Hi, we want a small white quadcopter with a camera, for people buying their first drone for holidays and family pictures. Plan on 100,000 a year at a works cost of about $25, battery included. The remote already exists: control on 2.4 GHz, pictures on 5 GHz. The drone has to stay under 250 g, the limit of the lightest class, and fly 12 minutes on a charge. With its propellers on it must pack in a carton 185 mm square and 140 mm high. With them turning it may be 280 mm wide and 280 mm long at most, because people fly indoors.

The camera must aim anywhere from level to straight down in flight and never touch the ground. Pictures also go on a microSD card. The drone should hold its place indoors and show lights from below at dusk. We'll sell obstacle sensing (front, rear and both sides) as an upgrade that the buyer fits by hand. Leave a place by each propeller for a clip-on guard, which comes later. The battery comes out without tools and charges on its own from a micro-USB lead. Neither the battery nor the sensing unit may go on the wrong way round. A broken propeller should need one small tool. Expect 0 to 40 °C, dry weather and light wind.

We're plastics moulders. Our toolroom builds plain moulds with side slides, but no lifters or collapsing cores. Motors and radio modules have to be bought, and assembly is by hand.

## Design

## Twelve minutes from a 185 mm carton

I work to a mass of 170 g but size the hover for 190 g, because small parts add up. The carton and the flight time pull against each other. Hover power at a given thrust falls as the rotors grow, and the carton limits them.

Rigid propellers pack best when turned to 45 degrees. With 10 mm between neighbouring discs, the packed width is (D + 10) + 0.707 D, so 185 mm allows D = 102 mm. Blades that fold inward free the disc from the carton. I choose 121 mm discs on a 132 mm square, which leaves 11 mm between discs and spans 253 mm in flight.

Hover takes about 24 W, or 6.5 A at 3.7 V. Using 80% of an 1,800 mAh cell gives 1.8 x 0.8 / 6.5 = 0.22 h, about 13 minutes. The 102 mm rotors would need 121/102 = 1.19 times the power and give 11 minutes, so they lose.

Folding arms would pack smaller still. The fixed body is only 164 mm square, though, so hinges with wires through them would buy nothing.

## Rotors that open by themselves

Each rotor is a bought 1504 outrunner driving directly. Hover needs 4.6 mN m against a rating of 6. Full power needs 9 mN m, which is all of the motor's peak and above its rating, so the time it can bear this has to be worked out and the firmware must limit it. At 2.4 mN m per ampere that is 3.75 A, within its 5 A. Full thrust is estimated at 360 g, or 1.9 times 190 g.

Two PA6 blades per rotor pivot 5 mm either side of the shaft, and spin throws them straight. A 0.7 g blade with its centre of mass 28 mm out pulls 0.0007 x 0.028 x 1,100² = 24 N at 10,500 rpm. It turns on the 2.2 mm shoulder of a steel screw, whose thread is still to be proved in a spin test. The shoulder is 0.3 mm longer than the blade's seat, so tightening the screw can't clamp the blade. Blades are moulded in two hands, and the screws are headed and rolled, which suits 800,000 a year.

## A body split at mid-height

The arms are hollow, for the wires. A one-piece body with a belly lid would need cores that can't be drawn from closed arms. So I part the body on one level plane, 77 mm above the floor, into two ABS shells with 1.1 mm walls. Each draws straight off its core, and the lower one needs a single slide for the battery's mouth. A stepped lip lines up the seam, and twelve thread-forming screws come up from below.

Each motor stands on a tower with a 1.6 mm plate. Two off-centre pips let it seat one way only, and three screws hold it from beneath. A milky PC lens with an LED closes the tower. A fingernail notch lets it be prised out to reach those screws. A pocket in the tip of each pod takes the later guard.

Two identical moulded loops, 56.5 mm high, carry the craft.

## One cell, slid in from behind

Two cells in series would halve the current, but they need balancing and a charger that steps up from 5 V. One cell charges straight from micro-USB, which serves the cost. The price is about 17 A at full power, so the contacts are 20 A blades. The cell can give 15 x 1.8 = 27 A.

The pack lies under the main board. Its 42 g sits about 9 mm behind the middle and the 10 g camera 15 mm ahead. Together they move the balance by (42 x 9.3 - 10 x 15)/170 = 1.4 mm.

The pack is a tub and lid, welded, with 1 mm for the cell to swell. A separate sprung latch hooks behind the shell's rear wall with 1 mm of overlap. An off-centre rib, 1.5 mm high, runs in a groove of the mouth. Any other way round, the pack is 18 mm high at the rib and the mouth is 17. A moulded bay stops the pack and holds the blade header, so a push doesn't load the solder joints.

## One tilt axis under the nose

A three-axis gimbal would steady the picture better, but it needs three motors and their control. At $25 I take one 2 g servo inside the camera. Even if all 10 g hung 15 mm off the axis, it would need 0.01 x 9.81 x 15 = 1.5 mN m, against 8 rated.

The servo turns the camera about an acetal pin clamped in the right side of the yoke (left and right are as seen from the front). The camera's corners stay within 19 mm of an axis that is 26 mm above the floor, so they clear it by 7 mm at any angle. A second small camera in the yoke looks down and measures drift over the floor. The camera and yoke are ABS, sprayed silver, and the panes are black PC.

## Obstacle sensing as a plug-on head

Sensors built into the shell would put their cost in every drone. Instead a head snaps into a port on top. Its hooks are 5 and 7.5 mm wide, so it fits one way. Their barbs are formed through windows in the head's base, which avoids lifters.

Four infrared emitters fire in turn. One receiver serves all four through a light pipe on the roof, which saves three receivers. A black TPE baffle keeps stray light from it. The head's lead is coiled, so the head can be lifted while fingers reach the plug.

## Wires and boards

Three phase wires per motor run through the arm and are soldered to the main board. Plugs would add twelve contacts that carry nearly 4 A each. The lights, servo, video module and head have small plugs. The camera's lead makes a loose turn about the tilt axis, then passes through the left trunnion and the yoke.

The motor drivers sit under the board. The bay's roof is opened below them, and the belly has five vent slots.

## Assembly and repair

Motors, lights, gimbal and video module go on the lower shell first, then the bay and main board. Phase wires are soldered from above. The upper shell has no wires attached and drops over the motors. Skids, head, blades and battery follow.

Blades come off with a 1.5 mm hexagon key. A motor needs all eight blades off, the body opened and three joints unsoldered.

## Check against the brief

- **Under 250 g:** met on the estimate of 170 g; the parts may add up to about 190 g. To be weighed.
- **Carton:** met. 164 mm square with the blades folded inward, against 185; 124.5 mm high with the head on, against 140.
- **280 mm in flight:** met, 253 mm in width and length; corner to corner it is 308 mm.
- **12 minutes:** 13 calculated, to be tested.
- **Camera:** met only in a level hover, because the 0 to 90 degrees is measured from the body. When the drone leans to fly or to hold against wind, the aim leans too, so the tilt range must grow at both ends by the largest lean, still to be set. One axis can't correct a sideways lean, so for a view straight down the firmware must also turn the drone until it leans only forwards or backwards. The camera is 7 mm off a flat floor; how far the skids bend in a hard landing must be calculated.
- **microSD:** met, through a window in the left flank.
- **Holding place indoors; lights at dusk:** provided, to be tested.
- **Obstacle sensing:** covers four sides; range and pull-off force to be tested. Not yet met for a drone sold without the head: the port stays open and needs a cover. It could snap into the head's two slots, but its shape has to be worked out, because the socket stands 0.6 mm above the port's floor and a post 2.8 mm. The model doesn't have this cover.
- **Guards:** met, one pocket per pod; the guard must be drawn to suit it.
- **Battery:** met. No tools, and its own micro-USB socket.
- **Wrong way round:** met for battery and head.
- **Propeller change:** not yet met. One key undoes the screw, but without fresh thread locker the blade can fly off, so each spare blade is to come with a new screw that has a dry locking patch, which isn't in the model yet. Before release the patch must still be proved in the spin test at full power. A blade of the wrong hand also fits and can tip the drone over at take-off, so each blade and the arm it belongs on carry the same letter, A or B, sunk 0.3 mm.
- **0 to 40 °C, light wind:** to be tested. The board may run some 35 K above the air in the shell, and thrust has little reserve. Before release I need sums for the board's and cell's temperatures at 40 °C, the cell's capacity at 0 °C and the thrust that wind takes.
- **Existing remote:** both bands are provided; pairing to be tested.
- **Moulds:** met, side slides at most.
- **$25:** not costed; the full parts list and the assembly time must be priced before release. One cell, one servo, one receiver, soldered phases and identical skids serve it.

The motors are wound alike, so the order of the phase wires sets each direction of spin. The line must follow the wire colours and test every rotor.

design.py (build123d, millimetres) builds the pieces and their assembly, and ends with product, the parts list, where each made piece names the folder of its shop programs. Its other words: bodies: what moves as one, the first standing still; joins: how the copies of a body hold; joints: a tree, each at 0 in the pose drawn; after: joints that move first; holds_by: the pair that keeps a setting, or hand, or load; stops: copies that meet at the end of a range; cables: drawn only; order: each copy with the way it comes from, and how far; show: about six seconds of the product at work; comes_out: pulls right out; limbs: a latch, tab or flap that bends as part of its piece; yearly: how many are made in a year; spec: the ratings, loads, sizes and flows of such a product; drives: what moves each axis; tools: tool points with their payload; balances: it walks, flies, swims or balances. Part 1 of 3:

FILE: design.py
"""White camera quadcopter: X shell, four folding rotors, obstacle head, tilting camera, two loop skids."""
import functools
import math
from bisect import bisect

from build123d import *


# ---- Airframe. The nose points to -y; heights are above the floor.
MOTOR_SPACING = 132
ARM = MOTOR_SPACING / math.sqrt(2)  # from the middle to a motor
SEAM, SEAM_GAP = 77, 0.1
WALL, DRAFT = 1.1, 1.5
LIP, LIP_H, PLAY = 0.5, 0.9, 0.1  # stepped lip of the seam
EMBED = 0.3  # bosses and ribs end this far under the skin
WAIST, POD_R, BELLY_Z = 30.8, 16, 50
WAIST_S = WAIST / math.sqrt(2)
# Rows of (distance along an arm, size): half width at the seam, height of crown and keel, fullness (2 is an ellipse).
RIM = [(WAIST_S, WAIST_S), (28, 16.9), (38, 12.1), (52, 8.5), (66, 7), (76, 10.3), (85, 14.2), (ARM, POD_R)]
CROWN = [(0, 97), (20, 95.7), (35, 93), (50, 90.3), (65, 86.6), (76, 85), (88, 87.8), (ARM, 88.2)]
KEEL = [(0, 60), (30, 60), (45, 61.5), (60, 65.5), (71, 67), (88, 62.5), (ARM, 62)]
CROWN_FULL = [(0, 1.7), (30, 1.7), (60, 2), (ARM, 2.3)]
KEEL_FULL = [(0, 3), (60, 3), (ARM, 2.5)]
BELLY = [(0, 1), (11, 1), (30, 0), (2 * ARM, 0)]  # share of the battery bulge, by the distance from the middle plane

COLLAR_D, COLLAR_BORE, COLLAR_Z = 22.6, 20.4, (84, 90.5)
COLLAR_FLARE, FLARE_TOP = 1.45, 88.6  # the collar flows into the pod
GUARD_W, GUARD_TOP, GUARD_PIP_R, GUARD_PIP_D = 12, 82.5, 12.8, 1.8  # socket for a propeller guard
GUARD_FLOOR, GUARD_BACK, GUARD_WALL = SEAM + LIP_H, 9.4, 1
TOWER_D, TOWER_BORE, TOWER_Z, TOWER_PLATE = 15.4, 12.8, (62.5, 87.5), 1.6  # motor seat
TOWER_NOTCH_W, TOWER_NOTCH_Z = 3.4, 79  # way out for the light's lead
PRY_NOTCH = (3, 0.8)  # a nail goes in behind the lens
POD_SCREW_R, POD_SCREW_ANGLE, ARM_SCREW_R = 12.4, 60, 37.5
BOSS_D, PILOT_D, CLEAR_D, WELL_D, TUBE_D = 3.8, 1.35, 1.9, 3.6, 5.8  # for 1.7 mm thread-forming screws
BOSS_Z, WELL_Z, PILOT_DEPTH = 75, 73.6, 6  # where the shells' bosses meet, and the floors of the wells
CLIP_R, CLIP_W, CLIP_Z = (62, 72), 5, 71.5  # notched ribs that hold the wires
SEAT_START, SEAT_R, SEAT_Z, SEAT_FLOOR, SEAT_NOTCH = 45, 4.6, 56.5, 61.3, (1.2, 3)  # skid seats; the notch is open below
RAIL_X = 14.5  # battery rails
PAD_Z, PAD_TOP = 49.5, 54.5  # belly pad for the yoke, and the top of its bosses
VENTS, VENT_SIZE, VENT_PITCH, VENT_Y = 5, (1.4, 9), 3, -12
LEAD_HOLE, LEAD_HOLE_D = (18.5, 4), 6  # the servo's plug passes it

# ---- Skids
LEG_XY, LEG_FOOT_Y, LEG_LEAN = 38, 40.5, 4.5
RAIL_Z, SKID_CORNER, FOOT_Y = 2.7, 5.5, 34
LEG_WIDE = [(0, 4.3), (9, 4.1), (28, 5.1), (44, 6.4), (SEAT_Z, 7.8)]  # (height, size across the craft)
LEG_THICK = [(0, 4), (30, 3.8), (46, 4), (SEAT_Z, 4.8)]  # (height, size along the craft)
TONGUE_R, TONGUE_H, TONGUE_CORE = 2.3, 3.4, (1.6, 6)  # on each leg, sunk in its seat
SKID_SCREW_R, SKID_BOSS_Z = 47, 65.5  # driven from below, beside the leg

# ---- Motors: outrunners of size 1504. Heights are above the tower.
BELL_D, BELL_Z, BELL_WALL, BELL_CAP = 19, (3.5, 11.5), 0.7, 2.1
MOTOR_BASE_D, MOTOR_BASE_H, MOTOR_SCREW_R, CLIP_RELIEF_D = 18.6, 2.6, 4.2, 4.6
MOTOR_PIP_D, MOTOR_PIP_H, MOTOR_PIP_R, MOTOR_PIP_ANGLE = 1.5, 1.2, 6.2, 50  # two pips place the base, one way round only
STATOR_D, STATOR_Z, TEETH, MAGNETS, AIR_GAP = 15, (4.2, 8.2), 9, 12, 0.2
SHAFT_D, BEARING_D, BEARING_W, BEARING_Z, BEARING_TUBE_D = 2, 5, 2.5, (1, 6), 6.4  # MR52ZZ
PIVOT_R, PIVOT_PAD_Z, PIVOT_RELIEF = 5, 11.9, 0.5

# ---- Blades
ROOT_D, ROOT_H, ROOT_BORE, ROOT_SEAT = 5.8, 4.4, 2.5, 3.15
SHOULDER_D, SHOULDER_L, PIVOT_HEAD, PIVOT_THREAD = 2.2, 3.45, (3.8, 1.1), (1.6, 2.4)
PIVOT_PITCH, PIVOT_SOCKET = 0.35, (1.5, 0.8)  # M1.6; hexagon key and its depth
BLADE_L, BLADE_EDGE = 55.5, 0.5
# Rows of (distance from the pivot, leading edge, trailing edge, height, pitch, thickness, camber).
BLADE = [(1.5, 2.1, -2.1, 3, 0, 1.7, 0), (6, 3.9, -4.6, 3.2, 14, 1.5, 0.2), (11, 5, -6.8, 3.4, 21, 1.3, 0.5), (19, 5.1, -9.1, 3.3, 19, 1.1, 0.7), (28, 4.6, -9.3, 2.8, 16, 1, 0.7),
         (38, 3.6, -8.4, 1.9, 13, 0.9, 0.55), (48, 2.6, -6.5, 0.6, 10, 0.8, 0.35), (53, 1.9, -5.2, -0.1, 9, 0.75, 0.25), (BLADE_L, 0.9, -4.4, -0.5, 9, 0.7, 0.15)]
# Each rotor: side, end, hand (1 is anticlockwise from above), angle of the bell, headings of its blades.
ROTORS = {"front left": (-1, -1, 1, -12, (-47, 181)),
          "front right": (1, -1, -1, -84, (-16, 19)),
          "rear left": (-1, 1, -1, -37, (-11, 211)),
          "rear right": (1, 1, 1, 5, (28, 143))}
# How far each blade folds, either way from straight out, until it meets the other blade of its rotor.
BLADE_SWINGS = [(-127, 135), (-127, 135), (-135, 110), (-113, 127), (-113, 127), (-135, 127), (-127, 134), (-127, 135)]
# The letter on each blade and on its arm, A or B by the hand: an outline and its islands. It is sunk by EMBED.
LETTERS = {1: [[(-1.7, -2), (-0.95, -2), (-0.59, -0.9), (0.59, -0.9), (0.95, -2), (1.7, -2), (0.4, 2), (-0.4, 2)], [(-0.36, -0.2), (0.36, -0.2), (0, 0.92)]],
           -1: [[(-1.3, -2), (0.7, -2), (1.3, -1.4), (1.3, -0.5), (0.9, 0.1), (1.1, 0.5), (1.1, 1.5), (0.6, 2), (-1.3, 2)],
                [(-0.6, -1.3), (0.5, -1.3), (0.5, -0.3), (-0.6, -0.3)], [(-0.6, 0.4), (0.4, 0.4), (0.4, 1.3), (-0.6, 1.3)]]}
LETTER_R, LETTER_X, LETTER_Y = 50, 15, -1.5  # along the arm; from the blade's pivot, and toward its trailing edge

# ---- Pod lights
LENS_D, LENS_FLAT, LENS_H, LENS_SPIGOT, LENS_WALL = 14.6, 8.6, 2.8, (13, 2.6), 1.1
FINGER_W, FINGER_CATCH, FINGER_BARB = 3, 9.5, 0.5  # the lens's snap fingers; the catch is above its flange
LIGHT_BOARD, THIN_BOARD, LIGHT_LEADS = (12, 6), 0.8, (-3.5, 2)  # the leads' place and pitch

# ---- Obstacle head. The housing's origin is the middle of its underside.
HEAD_Z, HEAD_W, HEAD_H, HEAD_Y, HEAD_R, HEAD_WALL = 104.7, 23.8, 16.8, (-13.8, 15.2), 3.6, 1.4
BASE_Z, BASE_SIZE, BASE_TOP_SIZE, NECK_Z, NECK_SIZE = 94, (26, 33.4), (24, 29.4), 102.3, (21, 25)
GRIP_L, GRIP_X = 11, (14, 12.8)  # a finger pad on each side of the base: its length, and its face at foot and top
HOOK_Y, HOOK_WIDTHS, HOOK_BARB, HOOK_RAMP = 8.5, {-1: 5, 1: 7.5}, 0.6, 50  # front and rear differ, so it goes on one way; a pull frees it
HOOK_CATCH = BASE_Z - WALL - HOOK_BARB / math.tan(math.radians(HOOK_RAMP))
HEAD_SCREW_X, HEAD_BOARD_Z, HEAD_BOARD = 6.5, 4.2, (19.6, 25)
HEAD_PORT, HEAD_LEAD_Y, HEAD_PITCH, GATE_POST = (8.2, 3.8), 8.3, 1.5, (8.5, 0, 96.8)  # the lead's plug passes the port
MOUTH_R, WINDOW_T = 0.7, 1.2
PANE_SIZE, PANE_Y, PANE_Z, PANE_T, PANE_TAPER = (6.4, 4.6), 2.7, 9, 1, 8
STUB_Y, STUB_D, STUB_TIP_D, STUB_H, STUB_SHANK = -3, 4.8, 3.2, 3, 3
STUB_MIRROR_D, STUB_FOOT = 2, 10.4  # the cone in its tip, and where its shank ends over the receiver
EMITTER_X, EMITTER_Y, EMITTER_ROOM, RECEIVER_ROOM = 3.7, 3.6, 5.6, (8.2, 5.6)
BAFFLE_WALL, BAFFLE_TOP, BAFFLE_X, BAFFLE_SQUEEZE = 1, 14.4, (8.6, 9.8), 0.3

# ---- Camera and yoke. Their origin lies on the tilt axis.
TILT_Y, TILT_Z, TILT_RANGE = -15, 26, (0, 90)
CAMERA_OUTLINE = [(9.2, 14.5), (13.4, 2), (13.4, -2), (10.6, -14.5)]  # right half, seen from the front
CAMERA_FRONT = [(-12, 15), (-14, -0.5), (-11.7, -15)]  # seen from the side
CAMERA_BACK, CAMERA_WALL, CAMERA_R, PANE_FLOOR = 12, 1.2, 2.6, -9.8
UPPER_WINDOW, LOWER_WINDOW = ((8.2, 1.6), (5.8, 10.6)), ((8.2, -12.2), (10, -2.8))  # (half width, height) at bottom and top
UPPER_EYE_Z, LENS_Z, EYE_D = 6.3, -7.3, 7.6
CHEEK_D, CHEEK_X, TRUNNION_D, TRUNNION_X, TRUNNION_BORE = 15.5, 17.7, 8, 20.3, 5.4
CAMERA_SCREW, SPIGOT = (8.2, -8.6), 0.8  # the front's bosses enter the back by the spigot
SERVO_SIZE, SERVO_Z, SPLINE_D, SPLINE_FLAT, SPLINE_L = (14.6, 8.2, 16), 4, 3, 1.1, 2.8  # 2 g servo
MODULE_W, MODULE_H, BARREL_D, BARREL_L = 8, 3.6, 5, 1.1  # camera modules
PIN_D, PIN_X, PIN_SQUARE = 5, (7.6, 20.8, 23.3), 3.4
PIN_PRESS, PIN_CLAMP, CLAMP_GAP = 0.08, 0.04, 0.2  # tight on the servo; pinched by the right drum, whose halves stay apart
DRUM_D, DRUM_X, CAP_D, CAP_X, CAP_SCREW_X = 16.5, (18.6, 24), 12.5, 28.2, 25.7
YOKE_H, YOKE_Y, POST_W, POST_Y = 5.5, (15.4, 23), 22.4, 33.4
POST_H = PAD_Z - TILT_Z
POST_SCREW, POST_GRIP, YOKE_SCREW_Y, POST_WINDOW = (6.8, 25), 1.6, 28.1, (6.8, 13)
FLOW_Y, POST_PILOT_Y, POST_PILOT_D = 20.9, 23, 3  # the flow camera looks down from the foot of the post; a pilot on the belly places its top
SMALL_BOSS_D, SMALL_PILOT_D, SMALL_CLEAR_D, SMALL_WELL_D, SMALL_TUBE_D, SMALL_GRIP = 3.4, 1.1, 1.6, 3, 5.2, 2  # for 1.4 mm screws

# ---- Battery, bay and boards
PACK_W, PACK_Y, PACK_Z, PACK_H, PACK_WALL, PACK_PLAY = 34, (-19.5, 38), 58, 16.5, 1, 0.3
KEY_X, KEY_W, KEY_H = 12.3, 1.2, 1.5  # a rib under the pack: any other way round it strikes the shell's mouth
CELL, CELL_Y, CELL_PAD, FOAM_R = (30, 52, 9), 9.5, (28, 28, 0.5), 1  # pouch cell 903052
SWELL = 1  # free room over the whole cell
PACK_BOARD, PACK_BOARD_Y, PACK_PINS = (31.6, 28), -4.2, [(-13.3, -15.5), (13.3, 7)]
PACK_BOARD_Z = PACK_WALL + CELL[2] + CELL_PAD[2] + SWELL
LEDGE_Y, LEDGE_W = (-15, 6.5, 28), 1.2  # ribs beside the cell; the first two pairs carry the board
PACK_POST_D, PACK_PIN_HOLE, CELL_LEAD, THIN_BOARD_R = 3.4, 2, (9.4, 7), 1
USB_Y, USB_W = -2, 8.4  # micro-USB B
LATCH_W, LATCH_T, LATCH_ROOT, LATCH_Y, LATCH_BARB, LATCH_ANGLE = 11, 1.8, 13.5, 29.2, 1.5, 6  # it catches 1 behind the shell's wall
LATCH_FOOT, LATCH_PLAY, LATCH_PIN_D, LATCH_PIN_X = 7, 0.6, 1.8, 3
POLE_PITCH, CONTACT, SOCKET_SIZE, FUNNEL = 4, (0.6, 2), (9, 7, 3.1), 0.5
POLE_REACH, POLE_LEG, POLE_HOLE, FORK, LEG_PROUD = 7.7, 1.4, 1.8, (1.4, 5.2), 1  # the header's blades and the socket's contacts
HEADER_Y, HEADER_SIZE, HEADER_PLAY, HEADER_PEG_X, HEADER_PEG_D = -22.4, (13, 3.2), 0.1, 5.4, 1.2
BOARD_SIZE, BOARD_R, BOARD_Z, BOARD_T, BOARD_HOLE = (45, 50), 2, 78.6, 1, (20.2, 22.7)
BOARD_TOP = BOARD_Z + BOARD_T
BAY_Z, BAY_REAR, BAY_SIDE_END = 63, 26, 20
PHASE_X, PHASE_Y = 20.3, (3.7, 10.7, 17.7)
SOCKET_H, PLUG_H = 4.2, 6  # JST SH, 1 mm pitch
PLUG_TOP = BOARD_TOP + PLUG_H
LIGHT_SOCKET, VIDEO_SOCKET, SERVO_SOCKET = (9.2, 21.8), (-7.5, -15), (8, 14.6)
HEAD_RISER, HEAD_PIN_HOLE = 10.8, 0.8  # the head's socket stands up through the floor of its port
BAROMETER, BARO_RING, BARO_WINDOW, BARO_FOAM, ANTENNA = (-9.2, -7), (10.5, 10.5, 1.5), 4.5, (10.5, 10.5, 2), (11.1, -15.2)
BUTTON_Y, BUTTON_D, BUTTON_TOP, BUTTON_TRAVEL, SLEEVE_Z, SWITCH = 21.6, 4.6, 94.2, 0.25, 87.5, (4.5, 2.6, 7)
SWITCH_BASE_H, BUTTON_SOCKET, BUTTON_PRESS, LEAD_IN = 2.8, 3.2, 0.05, 0.6
BUTTON_Z = BOARD_TOP + SWITCH[2]
BUTTON_FLANGE = SLEEVE_Z - BUTTON_Z - 0.5
VIDEO_SIZE, VIDEO_Y, VIDEO_Z, VIDEO_HOLES = (26, 19), -11.5, 55.3, [(-10.5, -4.3), (9.3, -11.5)]
CARD_Y, CARD_SLOT, CARD_WINDOW = -12.8, (12, 12, 1.5), (8, 12.4)  # microSD, 11 x 15 x 1, pushed in from the left flank


# ---------------------------------------------------------------- shapes that several pieces use
def tan(degrees):
    return math.tan(math.radians(degrees))


def both(x, y):
    return [(-x, y), (x, y)]


def corners(x, y):
    return [(i * x, j * y) for j in (-1, 1) for i in (-1, 1)]


def curve(rows, x, first=0.0):
    """The size at x on a smooth curve through rows (x, size), which starts with the slope first, ends level and never overshoots."""
    rates = [(b[1] - a[1]) / (b[0] - a[0]) for a, b in zip(rows, rows[1:])]
    slopes = [first, *(2 * p * q / (p + q) if p * q > 0 else 0 for p, q in zip(rates, rates[1:])), 0]
    k = min(max(bisect([row[0] for row in rows], x) - 1, 0), len(rates) - 1)
    (x0, a), (x1, b) = rows[k:k + 2]
    h, t = x1 - x0, min((x - x0) / (x1 - x0), 1)
    return (1 + 2 * t) * (1 - t) ** 2 * a + t * (1 - t) ** 2 * h * slopes[k] + t * t * (3 - 2 * t) * b + t * t * (t - 1) * h * slopes[k + 1]


def post(d, root, tip, draft=0.7):
    """A round boss or core pin along z: d across at its tip, drafted toward its root."""
    plane = Plane((0, 0, root), z_dir=(0, 0, tip - root))
    length = abs(tip - root)
    return Solid.make_cone(d / 2 + length * tan(draft), d / 2, length, plane) if draft else Solid.make_cylinder(d / 2, length, plane)


def outline(w, l, r=0.0, z=0.0):
    """A rectangle at height z, with round corners of radius r."""
    wire = Wire.make_rect(w, l, Plane.XY.offset(z))
    return Face(wire).fillet_2d(r, wire.vertices()).outer_wire() if r else wire


def block(w, l, root, tip, r=0.0, draft=0.7, at=(0, 0)):
    """A rib, pad or pocket along z: w by l at its tip, drafted toward its root."""
    grow = abs(tip - root) * tan(draft)
    return Pos(*at) * Solid.make_loft([outline(w + 2 * grow, l + 2 * grow, r and r + grow, root), outline(w, l, r, tip)], ruled=True)


def oval(size, z, less=0.0):
    """An outline with half-round ends, long along y."""
    with BuildSketch(Plane.XY.offset(z)) as sketch:
        SlotOverall(size[1] - 2 * less, size[0] - 2 * less, rotation=90)
    return sketch.sketch.face()


def turned(profile, axis=Axis.Z):
    """A body of revolution: profile is (radius, height) about z, or (x, radius) about x."""
    return Solid.revolve(Face(Wire.make_polygon([(a, 0, b) for a, b in profile])), 360, axis)


def funnel(w, l, mouth, throat, r=0.0):
    """The lead-in of an opening w by l along z: it widens at 45 degrees from its throat to its mouth."""
    return block(w, l, mouth, throat, r, 45)


def placed(shape, places):
    return [(place if isinstance(place, Location) else Pos(*place)) * shape for place in places]


def letter(hand):
    """The letter of that hand as a tall prism about z = 0; its top points toward -x."""
    shape, *islands = LETTERS[hand]
    with BuildPart() as prism:
        with BuildSketch(Plane.XY):
            Polygon(*shape, align=None)
            for island in islands:
                Polygon(*island, align=None, mode=Mode.SUBTRACT)
        extrude(amount=8, both=True)
    return Rot(0, 0, 90) * prism.part.solid()


ALONG_Y = Rot(-90, 0, 0)  # lays z along +y
ALONG_X = Rot(0, 90, 0)  # lays z along +x
ARMS = [Rot(0, 0, angle) for angle in (225, 315, 135, 45)]  # x runs out along the arm; in the order of ROTORS
PODS = [arm * Pos(ARM, 0) for arm in ARMS]
POD_SCREWS = [pod * Rot(0, 0, side * POD_SCREW_ANGLE) * Pos(POD_SCREW_R, 0) for pod in PODS for side in (-1, 1)]
ARM_SCREWS = [arm * Pos(ARM_SCREW_R, 0) for arm in ARMS]
SHELL_SCREWS = POD_SCREWS + ARM_SCREWS
MOTOR_SCREWS = [pod * Rot(0, 0, angle) * Pos(MOTOR_SCREW_R, 0) for pod in PODS for angle in (0, 120, 240)]
MOTOR_PIPS = [Rot(0, 0, side * MOTOR_PIP_ANGLE) * Pos(MOTOR_PIP_R, 0) for side in (-1, 1)]
SKID_SCREWS = [arm * Pos(SKID_SCREW_R, 0) for arm in ARMS]
POST_SCREWS = both(POST_SCREW[0], TILT_Y + POST_SCREW[1])
LEG_R = LEG_XY * math.sqrt(2)
SKID_ARMS = [Pos(-LEG_XY, 0) * arm for arm in ARMS[1::2]]  # the right-hand arms, as the skid sees them


# ---------------------------------------------------------------- the skin of the X shell
def on_arm(along, across, z):
    return Vector((along - across) / math.sqrt(2), (along + across) / math.sqrt(2), z)


def skin_point(s, turn, up):
    """A point of the rear right arm at station s: turn runs from one rim (0) over the ridge (90) to the other (180); up is 1 for the crown, -1 for the keel.
    Toward the middle the sections fold into a V, so that the first lies in the craft's two planes of symmetry."""
    half = curve(RIM, s, -1)
    ridge = s - WAIST_S * max(1 - (s - WAIST_S) / 40, 0) ** 2
    out = math.cos(math.radians(turn))
    along, across = ridge + (s - ridge) * abs(out), half * out
    r = math.hypot(along, across)
    if up > 0:
        level, full = curve(CROWN, r), curve(CROWN_FULL, r)
    else:
        bulge = curve(BELLY, abs(on_arm(along, across, 0).X))
        level, full = curve(KEEL, r) * (1 - bulge) + BELLY_Z * bulge, curve(KEEL_FULL, r)
    rise = (level - SEAM) * max(1 - (out * along / s) ** 2, 0) ** (1 / full)
    lean = 1 - tan(DRAFT) * abs(rise) / math.hypot(s - ridge, half)
    return on_arm(ridge + (along - ridge) * lean, across * lean, SEAM + rise)


def under_skin(s, turn, up, depth):
    """The point that lies depth under that one."""
    ahead = skin_point(s + 0.5, turn, up) - skin_point(s - 0.5, turn, up)
    over = skin_point(s, turn + 0.1, up) - skin_point(s, turn - 0.1, up) if 0.1 < turn < 179.9 else Vector(0, 0, up if turn < 90 else -up)
    inward = ahead.cross(over).normalized() * up
    if s == ARM:
        inward -= on_arm(1, 0, 0) * inward.dot(on_arm(1, 0, 0))
    if s == WAIST_S:
        inward = Vector(inward.X * (turn > 90), inward.Y * (turn < 90), inward.Z)
    return skin_point(s, turn, up) + inward.normalized() * depth


def flank(s, side, up, depth, start=0.0, lift=0.0):
    """Half a section, from the rim to the ridge; its points crowd where a full section turns fast."""
    crowd = curve(CROWN_FULL if up > 0 else KEEL_FULL, s) / 2
    turns = [start + (90 - start) * (k / 14) ** crowd for k in range(15)]
    points = [under_skin(s, 90 - side * (90 - turn), up, depth) + Vector(0, 0, lift) for turn in turns]
    return Edge.make_spline(points, parameters=list(range(15)))


def wall_section(s, side, up):
    """Half a section of a shell's wall: the skin, the step of the seam and the inside."""
    def rim(depth, height):
        return under_skin(s, 90 - 90 * side, up, depth) + Vector(0, 0, height)

    if up > 0:
        start = next(k / 10 for k in range(2, 300) if under_skin(s, k / 10, up, WALL).Z > SEAM + LIP_H)
        outer, inner = flank(s, side, up, 0, lift=SEAM_GAP), flank(s, side, up, WALL, start, SEAM_GAP)
        steps = [rim(LIP, SEAM_GAP), rim(LIP, LIP_H + SEAM_GAP)]
    else:
        outer, inner = flank(s, side, up, 0), flank(s, side, up, WALL)
        steps = [rim(LIP + PLAY, 0), rim(LIP + PLAY, LIP_H), rim(WALL, LIP_H)]
    steps = [outer @ 0, *steps, inner @ 0]
    return [outer, *(Edge.make_line(a, b) for a, b in zip(steps, steps[1:])), inner]


def cross_of(section):
    """One arm lofted through its sections and closed by half a turn round the motor, then mirrored into four."""
    stations = [WAIST_S + (ARM - WAIST_S) * (k / 26) ** 1.2 for k in range(26)] + [ARM]
    arm = Shell.make_loft([Wire(section(s, 1) + section(s, -1)) for s in stations]).faces()
    arm += [Face.revolve(edge, 180, Axis(on_arm(ARM, 0, 0), (0, 0, 1))) for edge in section(ARM, -1)]
    rear = [*arm, *(face.mirror(Plane.YZ) for face in arm)]
    return Solid(Shell([*rear, *(face.mirror(Plane.XZ) for face in rear)]))


@functools.cache
def shell_wall(up):
    return cross_of(lambda s, side: wall_section(s, side, up))


@functools.cache
def hull():
    """The solid body, just under its skin, which trims what stands in the shells."""
    return cross_of(lambda s, side: [flank(s, side, 1, EMBED), flank(s, side, -1, EMBED)])


def trimmed(shapes):
    """What lies of the shapes inside the hull."""
    whole = shapes[0].fuse(*shapes[1:])
    return Compound(whole.solids()).intersect(hull()).solids()


# ---------------------------------------------------------------- airframe
def guard_socket():
    return block(10, GUARD_W, SEAM - 1, GUARD_TOP, draft=3, at=(POD_R, 0))


def tower_notch():
    return block(4, TOWER_NOTCH_W, TOWER_Z[1] + 1, TOWER_NOTCH_Z, draft=2, at=(-TOWER_BORE / 2 - 0.8, 0))


def finger_slots():
    """In the tower's sides, open to the top; their floors are the catches of the lens."""
    return placed(block(FINGER_W + 0.8, 3, TOWER_Z[1] + 1, TOWER_Z[0] + FINGER_CATCH, draft=1), [(0, way * (TOWER_BORE / 2 + 1.2)) for way in (-1, 1)])


def battery_opening(depth=25):
    """With the groove for the pack's rib; drawn out by a slide toward the rear."""
    run = BAY_REAR - 3 + depth, BAY_REAR - 3
    mouth = Pos(0, 0, (PACK_Z + BOSS_Z) / 2) * ALONG_Y * block(PACK_W + 2 * PACK_PLAY, BOSS_Z - PACK_Z, *run, 1, draft=0.6)
    return mouth + Pos(KEY_X, 0, PACK_Z) * ALONG_Y * block(KEY_W + 1, 2 * (KEY_H + PACK_PLAY), *run, 0.4, draft=0.6)


def card_window():
    """In the left flank of the belly, in line with the video module's card slot."""
    return block(*CARD_WINDOW, 48, PACK_Z + 1, 1, 1, at=(0.3 - (VIDEO_SIZE[0] + CARD_WINDOW[0]) / 2, CARD_Y))


def belly_pad(less=0.0):
    """The flat that the yoke's post stands on, less all round."""
    return block(POST_W + 1 - 1.4 * less, POST_Y - YOKE_Y[0] + 1 - 1.4 * less, PAD_TOP - 1.5 + less, PAD_Z + less, 2 - 0.7 * less, 20, at=(0, TILT_Y + (POST_Y + YOKE_Y[0]) / 2))


def seat(radius, root, tip, draft=3):
    """An oblong along the arm, which ends round the skid's leg."""
    return block(LEG_R - SEAT_START + 2 * radius, 2 * radius, root, tip, radius - 0.1, draft, at=((SEAT_START + LEG_R) / 2, 0))


def collar():
    """The ring round a motor, flared toward the pod."""
    (low, high), r = COLLAR_Z, COLLAR_D / 2
    with BuildSketch(Plane.XZ) as section:
        with BuildLine():
            top = Polyline((r + COLLAR_FLARE, low), (0, low), (0, high), (r - 0.3, high), (r, high - 0.3), (r + 0.05, FLARE_TOP))
            TangentArc(top @ 1, top @ 0, tangent=top % 1)
        make_face()
    return Solid.revolve(section.sketch.face(), 360, Axis.Z)


def port_outline(root, tip, more, draft=2):
    """The head's oval with its two finger pads, more all round, between two heights."""
    pads = block(2 * (GRIP_X[0] + more), GRIP_L + 2 * more, root, tip, 0.5 + more, draft)
    return Solid.extrude_taper(oval(BASE_SIZE, tip, -more), (0, 0, root - tip), -draft) + pads


@functools.cache
def make_upper_shell():
    pocket_floor = BASE_Z - WALL
    with BuildPart() as shell:
        add(shell_wall(1))
        # screw bosses, those in the pods tied to the wall; the cup under the head; the button's sleeve
        add(trimmed([*placed(post(BOSS_D, 100, BOSS_Z), SHELL_SCREWS), *placed(block(4, 2.4, 90, SEAM + LIP_H + 0.4, at=(2, 0)), POD_SCREWS),
                     port_outline(pocket_floor + 6, pocket_floor, WALL), Pos(0, BUTTON_Y) * post(BUTTON_D + 2.6, 100, SLEEVE_Z)]))
        # collars round the motors
        low, high = COLLAR_Z
        add([*Compound(placed(collar(), PODS)).cut(hull()).solids(), *placed(post(COLLAR_D - 0.2, FLARE_TOP, low), PODS)])
        add(placed(post(COLLAR_BORE, high + 1, low - 0.5), PODS) + placed(guard_socket(), PODS), mode=Mode.SUBTRACT)
        # the head's port: a pocket with slots for its hooks and a window for its socket
        add(port_outline(BASE_Z + 6, BASE_Z, 0.15), mode=Mode.SUBTRACT)
        with BuildSketch(Plane.XY.offset(BASE_Z + 0.5)):
            RectangleRounded(*HEAD_PORT, 0.6)
            for end, width in HOOK_WIDTHS.items():
                with Locations((0, end * (HOOK_Y - 1.15))):
                    Rectangle(width + 0.8, 2.5)
        extrude(amount=-WALL - 1, mode=Mode.SUBTRACT)
        add([funnel(*HEAD_PORT, pocket_floor - 0.1, pocket_floor + 0.45, 0.6), Pos(0, BUTTON_Y) * post(BUTTON_D + 0.3, SLEEVE_Z - 0.1, SLEEVE_Z + LEAD_IN, 45)], mode=Mode.SUBTRACT)
        add(Pos(*GATE_POST[:2]) * post(3, BASE_Z - 0.5, GATE_POST[2], 2))
        add([Pos(0, BUTTON_Y) * post(BUTTON_D + 0.4, 100, SLEEVE_Z - 0.5), *placed(post(PILOT_D - 0.05, BOSS_Z - 0.1, BOSS_Z + PILOT_DEPTH, 0.55), SHELL_SCREWS)], mode=Mode.SUBTRACT)
        # each arm carries the letter of its blades
        letters = [arm * Pos(LETTER_R, 0, curve(CROWN, LETTER_R)) * letter(hand) for arm, (_, _, hand, *_) in zip(ARMS, ROTORS.values())]
        add(Compound(letters).cut(Pos(0, 0, SEAM_GAP) * hull()).solids(), mode=Mode.SUBTRACT)
    return shell.part


@functools.cache
def make_lower_shell():
    foot, top = TOWER_Z
    with BuildPart() as shell:
        add(shell_wall(-1))
        # skid seats and the belly's pad, all cored from above
        add(Compound([*placed(seat(SEAT_R, 70, SEAT_Z), ARMS), belly_pad()]).cut(hull()).solids())
        add([*placed(seat(SEAT_R - 1.3, 70, SEAT_FLOOR, draft=1), ARMS), belly_pad(WALL + 0.1)], mode=Mode.SUBTRACT)
        add(placed(block(SEAT_NOTCH[0], 2.4, SEAT_Z - 1, SEAT_Z + SEAT_NOTCH[1]), corners(LEG_XY, LEG_XY + SEAT_R + 0.4)), mode=Mode.SUBTRACT)
        # what stands inside: screw tubes, pod ribs, guard pips, wire clips, battery rails and the bosses of the boards
        add(placed(post(BOSS_D, SEAT_FLOOR - 0.5, SKID_BOSS_Z), SKID_SCREWS))
        clip = block(1, 24, 60, BOSS_Z) - block(3, CLIP_W, BOSS_Z + 1, CLIP_Z, draft=3)
        add(trimmed([*placed(post(TUBE_D, 55, BOSS_Z), SHELL_SCREWS), *placed(block(7, 1.3, 60, GUARD_FLOOR, at=(TOWER_D / 2 + 3, 0)), PODS),
                     *placed(block(5, 1, 60, 72, at=(-3, 0)), POD_SCREWS), *placed(block(10, 1, 60, SEAM - 0.5, at=(TOWER_D / 2 + 4.5, 0)), PODS),
                     *placed(Pos(GUARD_PIP_R, 0) * post(GUARD_PIP_D, 60, SEAM + 3.4), PODS), *(arm * Pos(r, 0) * clip for arm in ARMS for r in CLIP_R),
                     *placed(block(1, 56, 48, PACK_Z), both(RAIL_X, PACK_Y[0] + 28)), *placed(post(BOSS_D, 50, BOSS_Z), corners(*BOARD_HOLE)),
                     *placed(post(BOSS_D, 48, VIDEO_Z), VIDEO_HOLES)]))
        add([*placed(post(BOSS_D, PAD_Z + EMBED, PAD_TOP), POST_SCREWS), Pos(0, TILT_Y + POST_PILOT_Y) * post(POST_PILOT_D - 0.15, PAD_Z + EMBED, PAD_Z - 0.8, 5)])
        # motor towers, hollow from below for the screws and the light
        add(placed(turned([(0, foot), (LENS_D / 2 + 0.1, foot), (TOWER_D / 2 + 0.3, foot + 1.8), (TOWER_D / 2, top), (0, top)]), PODS))
        add(placed(post(TOWER_BORE, foot - 1, top - TOWER_PLATE, 0.55), PODS), mode=Mode.SUBTRACT)
        add([*(pod * notch for pod in PODS for notch in (tower_notch(), *finger_slots())), *placed(post(CLIP_RELIEF_D, top + 1, top - 0.3), PODS), *placed(post(CLEAR_D, top - 2, top + 1, 0), MOTOR_SCREWS),
             *placed(block(5, PRY_NOTCH[0], foot - 1, foot + PRY_NOTCH[1], draft=3, at=(-LENS_D / 2 - 1, 0)), PODS)], mode=Mode.SUBTRACT)
        pip = turned([(0, top - 0.3), (MOTOR_PIP_D / 2, top - 0.3), (MOTOR_PIP_D / 2, top + MOTOR_PIP_H - 0.3), (MOTOR_PIP_D / 2 - 0.3, top + MOTOR_PIP_H), (0, top + MOTOR_PIP_H)])
        add([pod * place * pip for pod in PODS for place in MOTOR_PIPS])
        # screw wells, sockets for the skids' tongues and the openings of the belly
        add([*placed(post(WELL_D, 54, WELL_Z, 0.55), SHELL_SCREWS), *placed(seat(TONGUE_R + 0.1, SEAT_Z - 1, SEAT_Z + TONGUE_H, 2), ARMS), battery_opening(), card_window(),
             Pos(*LEAD_HOLE) * post(LEAD_HOLE_D, 50, 61, 1), block(POST_WINDOW[0], 3, 48, 53, 0.8, 0, at=(0, TILT_Y + YOKE_Y[0] + 2.2)),
             *(block(*VENT_SIZE, 48, 54, 0.6, 1, at=((k - VENTS // 2) * VENT_PITCH, VENT_Y)) for k in range(VENTS))], mode=Mode.SUBTRACT)
        add([*placed(post(CLEAR_D, WELL_Z - 1, BOSS_Z + 1, 0), SHELL_SCREWS), *placed(post(PILOT_D, SEAT_Z, SKID_BOSS_Z + 1, 0), SKID_SCREWS), *placed(post(PILOT_D, 48, PAD_TOP + 1, 0), POST_SCREWS),
             *placed(post(PILOT_D, BOSS_Z + 1, BOSS_Z - PILOT_DEPTH - 0.5, 0), corners(*BOARD_HOLE)), *placed(post(PILOT_D, VIDEO_Z + 1, VIDEO_Z - 4.2, 0), VIDEO_HOLES)], mode=Mode.SUBTRACT)
    return shell.part


def skid_section(middle, outward):
    """A full oval square to the loop, drafted both ways from the leaning plane of the skid."""
    wide, thick = curve(LEG_WIDE, middle.Z) / 2, curve(LEG_THICK, middle.Z) / 2
    edges = []
    for side in (1, -1):
        points = [middle + outward * (side * u * thick) + Vector(side * v * wide, 0, 0)
                  for u, v in ((1, 0), (0.97, 0.43), (0.86, 0.82), (0.47, 0.98), (0, 1), (-0.47, 0.98), (-0.86, 0.82), (-0.97, 0.43), (-1, 0))]
        points = [p + Vector((SEAT_Z - p.Z) * tan(LEG_LEAN), 0, 0) for p in points]
        edges.append(Edge.make_spline(points, parameters=list(range(9))))
    return Wire(edges)


@functools.cache
def make_skid():
    """The right skid; x = 0 runs through the tops of its legs."""
    with BuildLine() as loop:
        Spline((0, -LEG_XY, SEAT_Z), (0, -LEG_FOOT_Y, RAIL_Z + SKID_CORNER), tangents=[(0, 0, -1), (0, 0, -1)])
        TangentArc((0, -LEG_FOOT_Y, RAIL_Z + SKID_CORNER), (0, SKID_CORNER - LEG_FOOT_Y, RAIL_Z), tangent=(0, 0, -1))
        Line((0, SKID_CORNER - LEG_FOOT_Y, RAIL_Z), (0, 0, RAIL_Z))
        mirror(about=Plane.XZ)
    path = loop.wire()
    with BuildPart() as skid:
        add(Solid.make_loft([skid_section(path @ (k / 72), (path % (k / 72)).cross(Vector(1, 0, 0))) for k in range(73)]))
        with BuildSketch(Plane.YZ.offset((SEAT_Z - 1) * tan(LEG_LEAN))):
            with Locations(both(FOOT_Y, 1.2)):
                RectangleRounded(7, 2.4, 0.8)
        extrude(amount=1.4, both=True, taper=2)
        # a tongue on each leg points along the arm, with the screw's hole at its free end
        add(placed(seat(TONGUE_R, SEAT_Z, SEAT_Z + TONGUE_H, 2), SKID_ARMS))
        add(placed(post(CLEAR_D, SEAT_FLOOR, SEAT_Z - 1, 0), [arm * Pos(SKID_SCREW_R, 0) for arm in SKID_ARMS]), mode=Mode.SUBTRACT)
        add(placed(post(TONGUE_CORE[0], SEAT_FLOOR, SEAT_Z + TONGUE_H - TONGUE_CORE[1]), [arm * Pos(LEG_R, 0) for arm in SKID_ARMS]), mode=Mode.SUBTRACT)
    return skid.part


def make_guard_socket():
    """Floor, sides and back of the pocket in a pod's tip, shut in between the shells; x = 0 is the motor's axis."""
    top, length = GUARD_TOP - 0.1, POD_R - GUARD_BACK
    skin = [under_skin(ARM, turn, 1, 0.1) - on_arm(ARM, 0, 0) for turn in (0, 12, 22, 32)]
    with BuildPart() as socket:
        with BuildSketch(Plane.XZ):
            with BuildLine():
                rim = Spline([(math.hypot(p.X, p.Y), p.Z) for p in skin])
                Polyline(rim @ 1, (0, skin[-1].Z), (0, skin[0].Z), rim @ 0)
            make_face()
        revolve(axis=Axis.Z)
        add(block(2 * length, GUARD_W - 0.3, GUARD_FLOOR, top, 0.9, 3, at=(POD_R + 0.25, 0)), mode=Mode.INTERSECT)
        add(block(2 * (length - GUARD_WALL), GUARD_W - 0.3 - 2 * GUARD_WALL, top + 1, GUARD_FLOOR + GUARD_WALL, 0.4, 1, at=(POD_R + 0.4, 0)), mode=Mode.SUBTRACT)
        add(Pos(GUARD_PIP_R, 0) * post(GUARD_PIP_D + 0.2, SEAM, top, 0), mode=Mode.SUBTRACT)
    return socket.part


def make_pod_lens():
    """z = 0 is its flange. It snaps into the tower and prises out again, to bare the motor's screws."""
    r, (spigot, height) = LENS_D / 2, LENS_SPIGOT
    bore, back, top = spigot / 2 - LENS_WALL, spigot / 2 - 0.05, FINGER_CATCH + 2
    with BuildPart() as lens:
        with BuildSketch(Plane.XZ) as section:
            Polygon((0, -LENS_H), (LENS_FLAT / 2, -LENS_H), (r - 0.1, -0.4), (r, 0), (spigot / 2 + 0.03, 0), (spigot / 2, height - 0.3), (spigot / 2 - 0.3, height), (bore, height),
                    (bore - 0.05, -0.45), (LENS_FLAT / 2 - 0.5, LENS_WALL - LENS_H), (0, LENS_WALL - LENS_H), align=None)
            fillet(section.vertices().sort_by_distance((LENS_FLAT / 2, -LENS_H, 0))[0], 3)
            fillet(section.vertices().sort_by_distance((LENS_FLAT / 2 - 0.5, LENS_WALL - LENS_H, 0))[0], 1.9)
        revolve(axis=Axis.Z)
        # two fingers, their barbs ramped both ways
        barb = back + FINGER_BARB
        ring = turned([(bore + 0.02, height - 1), (back, height - 1), (back, FINGER_CATCH - 0.05), (barb, FINGER_CATCH + FINGER_BARB - 0.05), (barb, FINGER_CATCH + 0.8), (back - 0.15, top), (bore + 0.13, top)])
        add(ring.intersect(block(FINGER_W, LENS_D + 1, 0, top + 1)).solids())
    return lens.part


def make_light_board():
    with BuildPart() as board:
        add(block(*LIGHT_BOARD, 0, THIN_BOARD, THIN_BOARD_R, 0))
    return board.part


# ---------------------------------------------------------------- motor, a bought unit
def make_motor_base():
    with BuildPart() as base:
        r, tube, seat_r = MOTOR_BASE_D / 2, BEARING_TUBE_D / 2, BEARING_D / 2
        low, high = BEARING_Z
        add(turned([(seat_r, 0), (r, 0), (r, MOTOR_BASE_H - 0.3), (r - 0.3, MOTOR_BASE_H), (tube, MOTOR_BASE_H), (tube, high + BEARING_W), (seat_r, high + BEARING_W),
                    (seat_r, high), (seat_r - 0.4, high), (seat_r - 0.4, low + BEARING_W), (seat_r, low + BEARING_W)]))
        with PolarLocations(MOTOR_SCREW_R, 3):
            add(post(1.6, 0, MOTOR_BASE_H, 0), mode=Mode.SUBTRACT)
        add(placed(post(MOTOR_PIP_D + 0.2, 0, MOTOR_BASE_H, 0), MOTOR_PIPS), mode=Mode.SUBTRACT)
        add(block(4, 4.4, 0, MOTOR_BASE_H, 0.8, 0, at=(-r + 0.4, 0)), mode=Mode.SUBTRACT)  # the leads leave here
    return base.part


def make_motor_stator():
    with BuildPart() as stator:
        with BuildSketch(Plane.XY.offset(STATOR_Z[0])):
            Circle(STATOR_D / 2)
            Circle(STATOR_D / 2 - 0.6, mode=Mode.SUBTRACT)
            with PolarLocations(STATOR_D / 2, TEETH, 180 / TEETH):
                Rectangle(2, 1.2, mode=Mode.SUBTRACT)
            with PolarLocations(5.4, TEETH):
                Rectangle(3.4, 1.2)
            Circle(BEARING_TUBE_D / 2 + 0.9)
            Circle(BEARING_TUBE_D / 2, mode=Mode.SUBTRACT)
        extrude(amount=STATOR_Z[1] - STATOR_Z[0])
    return stator.part


def make_motor_winding():
    """Nine coils, linked by their ring of end turns."""
    low, high = STATOR_Z
    with BuildPart() as winding:
        with BuildSketch(Plane.YZ.offset(4.2)) as coil:
            with Locations((0, (low + high) / 2)):
                RectangleRounded(2.9, high - low + 1.7, 1)
                Rectangle(1.2, high - low, mode=Mode.SUBTRACT)
        one = extrude(coil.sketch, amount=2.5, mode=Mode.PRIVATE)
        add([Rot(0, 0, 360 * k / TEETH) * one for k in range(TEETH)])
        add(turned([(4.6, low - 1.1), (5.6, low - 1.1), (5.6, low - 0.5), (4.6, low - 0.5)]))
    return winding.part


def make_motor_bearing():
    with BuildPart() as bearing:
        add(post(BEARING_D, 0, BEARING_W, 0) - post(SHAFT_D + 0.02, 0, BEARING_W, 0))
    return bearing.part


def make_motor_ring():
    """The steel flux ring with its magnets."""
    low, high = BELL_Z
    with BuildPart() as ring:
        r = BELL_D / 2
        add(turned([(r - BELL_WALL, low), (r, low), (r, high - 0.4), (r - 0.4, high), (r - BELL_WALL, high)]))
        with BuildSketch(Plane.XY.offset(STATOR_Z[0] - 0.2)):
            with PolarLocations(STATOR_D / 2 + AIR_GAP, MAGNETS):
                Rectangle(1.2, 3.2, align=(Align.MIN, Align.CENTER))
        extrude(amount=STATOR_Z[1] - STATOR_Z[0] + 0.4)
    return ring.part


def make_motor_cap():
    """The bell's spoked top, with a tapped pad for each blade."""
    high, r = BELL_Z[1], BELL_D / 2 - BELL_WALL
    with BuildPart() as cap:
        with BuildSketch(Plane.XY.offset(high - BELL_CAP)):
            Circle(r)
            Circle(r - 0.8, mode=Mode.SUBTRACT)
            Circle(2.7)
            Rectangle(2 * r - 1, 2.6)
            Rectangle(1.8, 2 * r - 1)
        extrude(amount=BELL_CAP - 0.1)
        with Locations(both(PIVOT_R, 0)):
            add(post(4.4, high - BELL_CAP, PIVOT_PAD_Z, 0))
            add([post(PIVOT_THREAD[0], high - BELL_CAP, PIVOT_PAD_Z, 0), post(PIVOT_THREAD[0] + 0.1, PIVOT_PAD_Z - PIVOT_RELIEF, PIVOT_PAD_Z, 0)], mode=Mode.SUBTRACT)
        add(post(SHAFT_D, 0, high, 0), mode=Mode.SUBTRACT)
    return cap.part


def make_motor_shaft():
    """With its E-clip under the lower bearing and its spacer on the upper one."""
    with BuildPart() as shaft:
        add(post(SHAFT_D, 0, BELL_Z[1], 0))
        add(post(4, BEARING_Z[0] - 0.45, BEARING_Z[0] - 0.05, 0))
        add(post(2.8, BEARING_Z[1] + BEARING_W, BELL_Z[1] - BELL_CAP, 0))
    return shaft.part


# ---------------------------------------------------------------- blades
def blade_line(x, hand):
    """Leading edge, top of the camber line and trailing edge at x, and the thickness there."""
    lead, trail, height, pitch, thick, camber = (curve([(row[0], row[k]) for row in BLADE], max(x, BLADE[0][0]), (BLADE[1][k] - BLADE[0][k]) / (BLADE[1][0] - BLADE[0][0])) for k in range(1, 7))
    return [Vector(x, hand * y, height + y * tan(pitch) + bow) for y, bow in ((lead, 0), ((lead + trail) / 2, camber), (trail, 0))], thick


def blade_stations():
    return [BLADE[0][0] + (BLADE_L - BLADE[0][0]) * k / 24 for k in range(25)]


@functools.cache
def make_blade(hand):
    sections = []
    for x in blade_stations():
        (lead, middle, trail), thick = blade_line(x, hand)
        edge, bulge = Vector(0, 0, BLADE_EDGE / 2), Vector(0, 0, thick / 2)
        sections.append(Wire([Edge.make_spline([lead + edge, middle + bulge, trail + edge], parameters=[0, 1, 2]), Edge.make_line(trail + edge, trail - edge),
                              Edge.make_spline([trail - edge, middle - bulge, lead - edge], parameters=[0, 1, 2]), Edge.make_line(lead - edge, lead + edge)]))
    r, widest = ROOT_D / 2, BLADE[0][3]
    with BuildPart() as blade:
        add(turned([(0, 0), (r - 0.3, 0), (r - 0.08, 0.3), (r, widest - 0.1), (r, widest + 0.1), (r - 0.04, ROOT_H - 0.25), (r - 0.25, ROOT_H), (0, ROOT_H)]))
        wing = Solid.make_loft(sections)
        add(wing)
        add([post(ROOT_BORE, -1, ROOT_H, 0), post(PIVOT_HEAD[0] + 0.3, ROOT_H + 1, ROOT_SEAT, 2)], mode=Mode.SUBTRACT)
        # its letter, sunk in the upper face
        add((Pos(LETTER_X, hand * LETTER_Y) * letter(hand)).cut(Pos(0, 0, -EMBED) * wing).solids(), mode=Mode.SUBTRACT)
    return blade.part


def make_blade_a():
    return make_blade(1)


def make_blade_b():
    return make_blade(-1)


def make_pivot_screw():
    """Shoulder screw M1.6; z = 0 is the shoulder, which seats on the bell."""
    (head, head_h), (thread, length) = PIVOT_HEAD, PIVOT_THREAD
    top = SHOULDER_L + head_h
    with BuildPart() as screw:
        add(turned([(0, -length), (thread / 2, -length), (thread / 2, 0), (SHOULDER_D / 2, 0), (SHOULDER_D / 2, SHOULDER_L), (head / 2, SHOULDER_L), (head / 2, top - 0.3), (head / 2 - 0.3, top), (0, top)]))
        with BuildSketch(Plane.XY.offset(top)):
            RegularPolygon(PIVOT_SOCKET[0] / 2, 6, major_radius=False)
        extrude(amount=-PIVOT_SOCKET[1], mode=Mode.SUBTRACT)
    return screw.part


# ---------------------------------------------------------------- obstacle head
def head_sleeve(less, rear, front=HEAD_Y[0]):
    """The housing's section, less all round, from its mouth to rear; it narrows toward the rear for draft."""
    shrink = (rear - HEAD_Y[0]) * tan(0.6)
    return Pos(0, 0, HEAD_H / 2) * ALONG_Y * block(HEAD_W - 2 * (less + shrink), HEAD_H - 2 * (less + shrink), front, rear, HEAD_R - less - shrink, 0.6)


PANE_PLACES = [Pos(HEAD_W / 2 - 0.2, PANE_Y, PANE_Z) * Rot(0, 0, -90) * ALONG_Y, Pos(0.2 - HEAD_W / 2, PANE_Y, PANE_Z) * Rot(0, 0, 90) * ALONG_Y, Pos(0, HEAD_Y[1], PANE_Z) * ALONG_Y]  # z points out


def pane_taper(outer, inner, less=0.0):
    """A pane or its seat between two depths; z = 0 is the housing's skin."""
    less -= inner * tan(PANE_TAPER)
    return block(PANE_SIZE[0] - 2 * less, PANE_SIZE[1] - 2 * less, outer, inner, 1 - less, PANE_TAPER)


def make_head_housing():
    front, rear = HEAD_Y
    with BuildPart() as housing:
        add(head_sleeve(0, rear))
        fillet(housing.faces().sort_by(Axis.Y)[-1].edges(), 2)
        fillet(housing.faces().sort_by(Axis.Y)[0].edges(), MOUTH_R)
        add(block(2 * HEAD_SCREW_X + 3.4, 16, 0.9, 0, 1, 10))  # a level pad to stand on
        add(head_sleeve(HEAD_WALL, rear - HEAD_WALL, front - 1), mode=Mode.SUBTRACT)
        # keels for the screws and ribs above them: the board's slots, and the window's stops
        start, end = front + WINDOW_T, rear - 0.7
        add([Pos(x, 0, HEAD_BOARD_Z / 2 + 0.35) * ALONG_Y * block(3.4, HEAD_BOARD_Z - 1.3, end, start, 0, 0.55) for x in (-HEAD_SCREW_X, HEAD_SCREW_X)])
        add([Pos(x, 0, HEAD_BOARD_Z + THIN_BOARD + 0.85) * ALONG_Y * block(1.8, 1, end - 0.5, start, 0, 0.55) for x in (1.9 - HEAD_W / 2, HEAD_W / 2 - 1.9)])
        # tapered seats for the panes, and holes for the stub, the screws and the lead
        add(placed(pane_taper(1, -HEAD_WALL - 0.3), PANE_PLACES), mode=Mode.SUBTRACT)
        add(Pos(0, STUB_Y) * turned([(0, HEAD_H - 2), (STUB_SHANK / 2 + 0.05, HEAD_H - 2), (STUB_SHANK / 2 + 0.05, HEAD_H - 0.3), (STUB_D / 2 + 0.1, HEAD_H - 0.3), (STUB_D / 2 + 0.1, HEAD_H + 1), (0, HEAD_H + 1)]), mode=Mode.SUBTRACT)
        add([*placed(post(PILOT_D, -1, HEAD_BOARD_Z + 0.2, 0), both(HEAD_SCREW_X, 0)), block(*HEAD_PORT, -1, 2, 1, 0)], mode=Mode.SUBTRACT)
    return housing.part


def make_head_window():
    """z = 0 is its back."""
    with BuildPart() as window:
        add(block(HEAD_W - 2 * HEAD_WALL - 0.15, HEAD_H - 2 * HEAD_WALL - 0.15, 0, WINDOW_T, HEAD_R - HEAD_WALL - 0.07, 1))
        chamfer(window.faces().sort_by(Axis.Z)[-1].edges(), 0.2)
    return window.part


def make_head_pane():
    with BuildPart() as pane:
        add(pane_taper(0, -PANE_T, 0.02))
    return pane.part


def make_head_stub():
    """A light pipe: the cone in its tip turns echoes from all round down its shank to the receiver; z = 0 is its flange."""
    r, tip, shank, mirror_r = STUB_D / 2, STUB_TIP_D / 2, STUB_SHANK / 2, STUB_MIRROR_D / 2
    foot, top = STUB_FOOT - HEAD_H + 0.3, STUB_H + 0.3
    with BuildPart() as stub:
        add(turned([(0, foot), (shank - 0.35, foot), (shank - 0.06, foot + 0.3), (shank, 0), (r, 0), (r - 0.1, 1.6), (tip, 1.9), (tip - 0.05, top), (0, top)]))
        fillet(stub.faces().sort_by(Axis.Z)[-1].edges(), 0.45)
        add(turned([(0, top - mirror_r), (mirror_r, top), (0, top)]), mode=Mode.SUBTRACT)
    return stub.part

def baffle_rooms(more=0.0):
    """A room for the receiver, and a tunnel from each emitter to its window; all open below."""
    low, high = HEAD_BOARD_Z, BAFFLE_TOP - BAFFLE_WALL + more
    front, rear = STUB_Y - RECEIVER_ROOM[1] / 2 - BAFFLE_WALL, EMITTER_Y + EMITTER_ROOM / 2 + BAFFLE_WALL
    rooms = [(RECEIVER_ROOM, (0, STUB_Y)), ((EMITTER_ROOM + 0.4, 10), (0, front - 5.1)), ((EMITTER_ROOM + 0.4, 10), (0, rear + 5.1)),
             *(((12, EMITTER_ROOM), at) for at in both(6.1 + BAFFLE_WALL / 2, EMITTER_Y))]
    return [block(w + 2 * more, l + 2 * more, low, high, 0.4, 0.5, at) for (w, l), at in rooms]


def make_head_baffle():
    """Black TPE, opaque to infrared. Its chimney is squeezed under the roof, so that only the stub's light reaches the receiver; in the housing's frame."""
    low, wall, (foot_x, top_x) = HEAD_BOARD_Z + THIN_BOARD, 2 * BAFFLE_WALL, BAFFLE_X
    front, rear = HEAD_Y[0] + WINDOW_T + 0.2, HEAD_Y[1] - HEAD_WALL - 0.4
    roof = HEAD_H - HEAD_WALL - (STUB_Y - HEAD_Y[0]) * tan(0.6)
    with BuildPart() as baffle:
        add([block(EMITTER_ROOM + 0.4 + wall, rear - front, low, BAFFLE_TOP, 0, 0.5, (0, (front + rear) / 2)), block(2 * top_x, EMITTER_ROOM + wall, low, BAFFLE_TOP, 0, 0.5, (0, EMITTER_Y)),
             block(RECEIVER_ROOM[0] + wall, RECEIVER_ROOM[1] + wall, low, BAFFLE_TOP, 1, 0.5, (0, STUB_Y)), Pos(0, STUB_Y) * post(STUB_SHANK + 0.6 + wall, BAFFLE_TOP - 0.5, roof + BAFFLE_SQUEEZE, 3)])
        add([*baffle_rooms(), Pos(0, STUB_Y) * post(STUB_SHANK + 0.6, HEAD_H, BAFFLE_TOP - 2, 1)], mode=Mode.SUBTRACT)
        add(placed(block(4, 10, low - 1, low + 2, draft=2), both(foot_x + 2, EMITTER_Y)), mode=Mode.SUBTRACT)  # clear of the ribs over the board's edges
    return baffle.part


def make_head_board():
    with BuildPart() as board:
        add(block(*HEAD_BOARD, 0, THIN_BOARD, THIN_BOARD_R, 0))
    return board.part


def hook_windows():
    """Above each barb, for the mould's steel."""
    return [block(width + 1, 1.4, HEAD_Z + 1, HOOK_CATCH, 0, 0.6, at=(0, end * (HOOK_Y + 0.7))) for end, width in HOOK_WIDTHS.items()]


def finger_pads(less=0.0):
    """The flats on both sides of the head's base, less all round."""
    return Solid.make_loft([outline(2 * (x - less), length - 2 * less, 0.6, z) for x, length, z in ((GRIP_X[0], GRIP_L, BASE_Z), (GRIP_X[1], GRIP_L - 1, NECK_Z - 0.3 - less))], ruled=True)


def make_head_base():
    """In the craft's frame."""
    catch, ramp_top = HOOK_CATCH, BASE_Z - WALL + 0.1 / tan(HOOK_RAMP)
    with BuildPart() as base:
        loft([oval(BASE_SIZE, BASE_Z), oval(BASE_TOP_SIZE, NECK_Z)])
        fillet(base.faces().sort_by(Axis.Z)[-1].edges(), 0.6)
        extrude(oval(NECK_SIZE, NECK_Z), HEAD_Z - NECK_Z, taper=2)
        add(finger_pads())
        loft([oval(BASE_SIZE, BASE_Z, WALL), oval(BASE_TOP_SIZE, NECK_Z - WALL, WALL - 0.15)], mode=Mode.SUBTRACT)
        extrude(oval(NECK_SIZE, NECK_Z - WALL, WALL), HEAD_Z - NECK_Z, taper=2, mode=Mode.SUBTRACT)
        add(finger_pads(WALL), mode=Mode.SUBTRACT)
        # two snap hooks, their barbs ramped both ways
        with BuildSketch(Plane.YZ):
            Polygon((HOOK_Y - 1.3, HEAD_Z), (HOOK_Y - 1, catch - 1.8), (HOOK_Y - 0.3, catch - 1.8), (HOOK_Y + 0.1 + HOOK_BARB, catch - 0.3), (HOOK_Y + 0.1 + HOOK_BARB, catch), (HOOK_Y, ramp_top),
                    (HOOK_Y - (HEAD_Z - ramp_top) * tan(0.6), HEAD_Z), align=None)
        hook = extrude(amount=HEAD_W / 2, both=True, mode=Mode.PRIVATE)
        add(hook_windows(), mode=Mode.SUBTRACT)
        add([Rot(0, 0, 90 - 90 * end) * hook.intersect(block(width, 30, HEAD_Z, catch - 2)).solid() for end, width in HOOK_WIDTHS.items()])
        add([*placed(post(CLEAR_D, HEAD_Z - 2, HEAD_Z + 1, 0), both(HEAD_SCREW_X, 0)), block(*HEAD_PORT, HEAD_Z - 2, HEAD_Z + 1, 1, 0)], mode=Mode.SUBTRACT)
    return base.part


# ---------------------------------------------------------------- camera
def camera_prism(less, depth):
    """The eight-sided section, less all round, drawn from the split to y = depth."""
    with BuildSketch(Plane.XZ) as section:
        Polygon(*[(x, z) for x, z in CAMERA_OUTLINE[::-1]], *[(-x, z) for x, z in CAMERA_OUTLINE], align=None)
        fillet(section.vertices(), CAMERA_R)
        if less:
            offset(amount=-less)
    return Solid.extrude_taper(section.sketch.face() if depth < 0 else -section.sketch.face(), (0, depth, 0), DRAFT)


def camera_side(points, radii=()):
    """A side view (y, z), drawn right across; radii round the corners between its ends."""
    with BuildPart() as slab:
        with BuildSketch(Plane.YZ) as view:
            Polygon((0, points[0][1]), *points, (0, points[-1][1]), align=None)
            for point, radius in zip(points, radii):
                fillet(view.vertices().sort_by_distance((*point, 0))[0], radius)
        extrude(amount=CAP_X, both=True)
    return slab.part


def across(half):
    """A body round the tilt axis, from the rows (x, radius) of its right half."""
    return turned([(-half[-1][0], 0), *((-x, r) for x, r in half[::-1]), *half, (half[-1][0], 0)], Axis.X)


def cheeks(way):
    """The half of the side bosses and trunnions on that side of the split."""
    r = CHEEK_D / 2
    whole = across([(13.6, r + 0.9), (14.6, r), (CHEEK_X - 0.3, r), (CHEEK_X, r - 0.3), (CHEEK_X + 0.1, 5.2), (DRUM_X[0] - 0.2, 5), (DRUM_X[0] - 0.15, TRUNNION_D / 2), (TRUNNION_X - 0.3, TRUNNION_D / 2), (TRUNNION_X, TRUNNION_D / 2 - 0.3)])
    return whole.split(Plane.XZ, Keep.TOP if way < 0 else Keep.BOTTOM)


def cheek_room():
    return across([(CHEEK_X - 1.3, CHEEK_D / 2 - CAMERA_WALL), (CHEEK_X - 1.15, TRUNNION_BORE / 2), (CAP_X, TRUNNION_BORE / 2)])


def window(size, less=0.0):
    """A four-sided window of the camera's face, on the floor of its recess."""
    (w0, z0), (w1, z1) = size
    with BuildSketch(Plane.XZ.offset(-PANE_FLOOR)) as sketch:
        Polygon((-w0, z0), (w0, z0), (w1, z1), (-w1, z1), align=None)
        fillet(sketch.vertices(), 1)
        if less:
            offset(amount=-less)
    return sketch.sketch.face()


def servo_cradle(root, bottom):
    """Three crossed ribs from the wall at y = root to the split, notched for the servo."""
    way, top = math.copysign(1, root), CAMERA_OUTLINE[0][1] - 0.8
    w, t, h = SERVO_SIZE
    ribs = [Pos(x, 0, (top + bottom) / 2) * ALONG_Y * block(1, top - bottom, root, way * 0.3) for x in (-3.5, 3.5)] + [Pos(0, 0, 9.2) * ALONG_Y * block(21, 1, root, way * 0.3)]
    return ribs[0].fuse(*ribs[1:]) - Pos(0, 0, SERVO_Z) * ALONG_Y * block(w + 0.1, h + 0.1, 0, way * t / 2)


CAMERA_SCREWS = [Pos(x, 0, z) * ALONG_Y for x, z in both(*CAMERA_SCREW)]
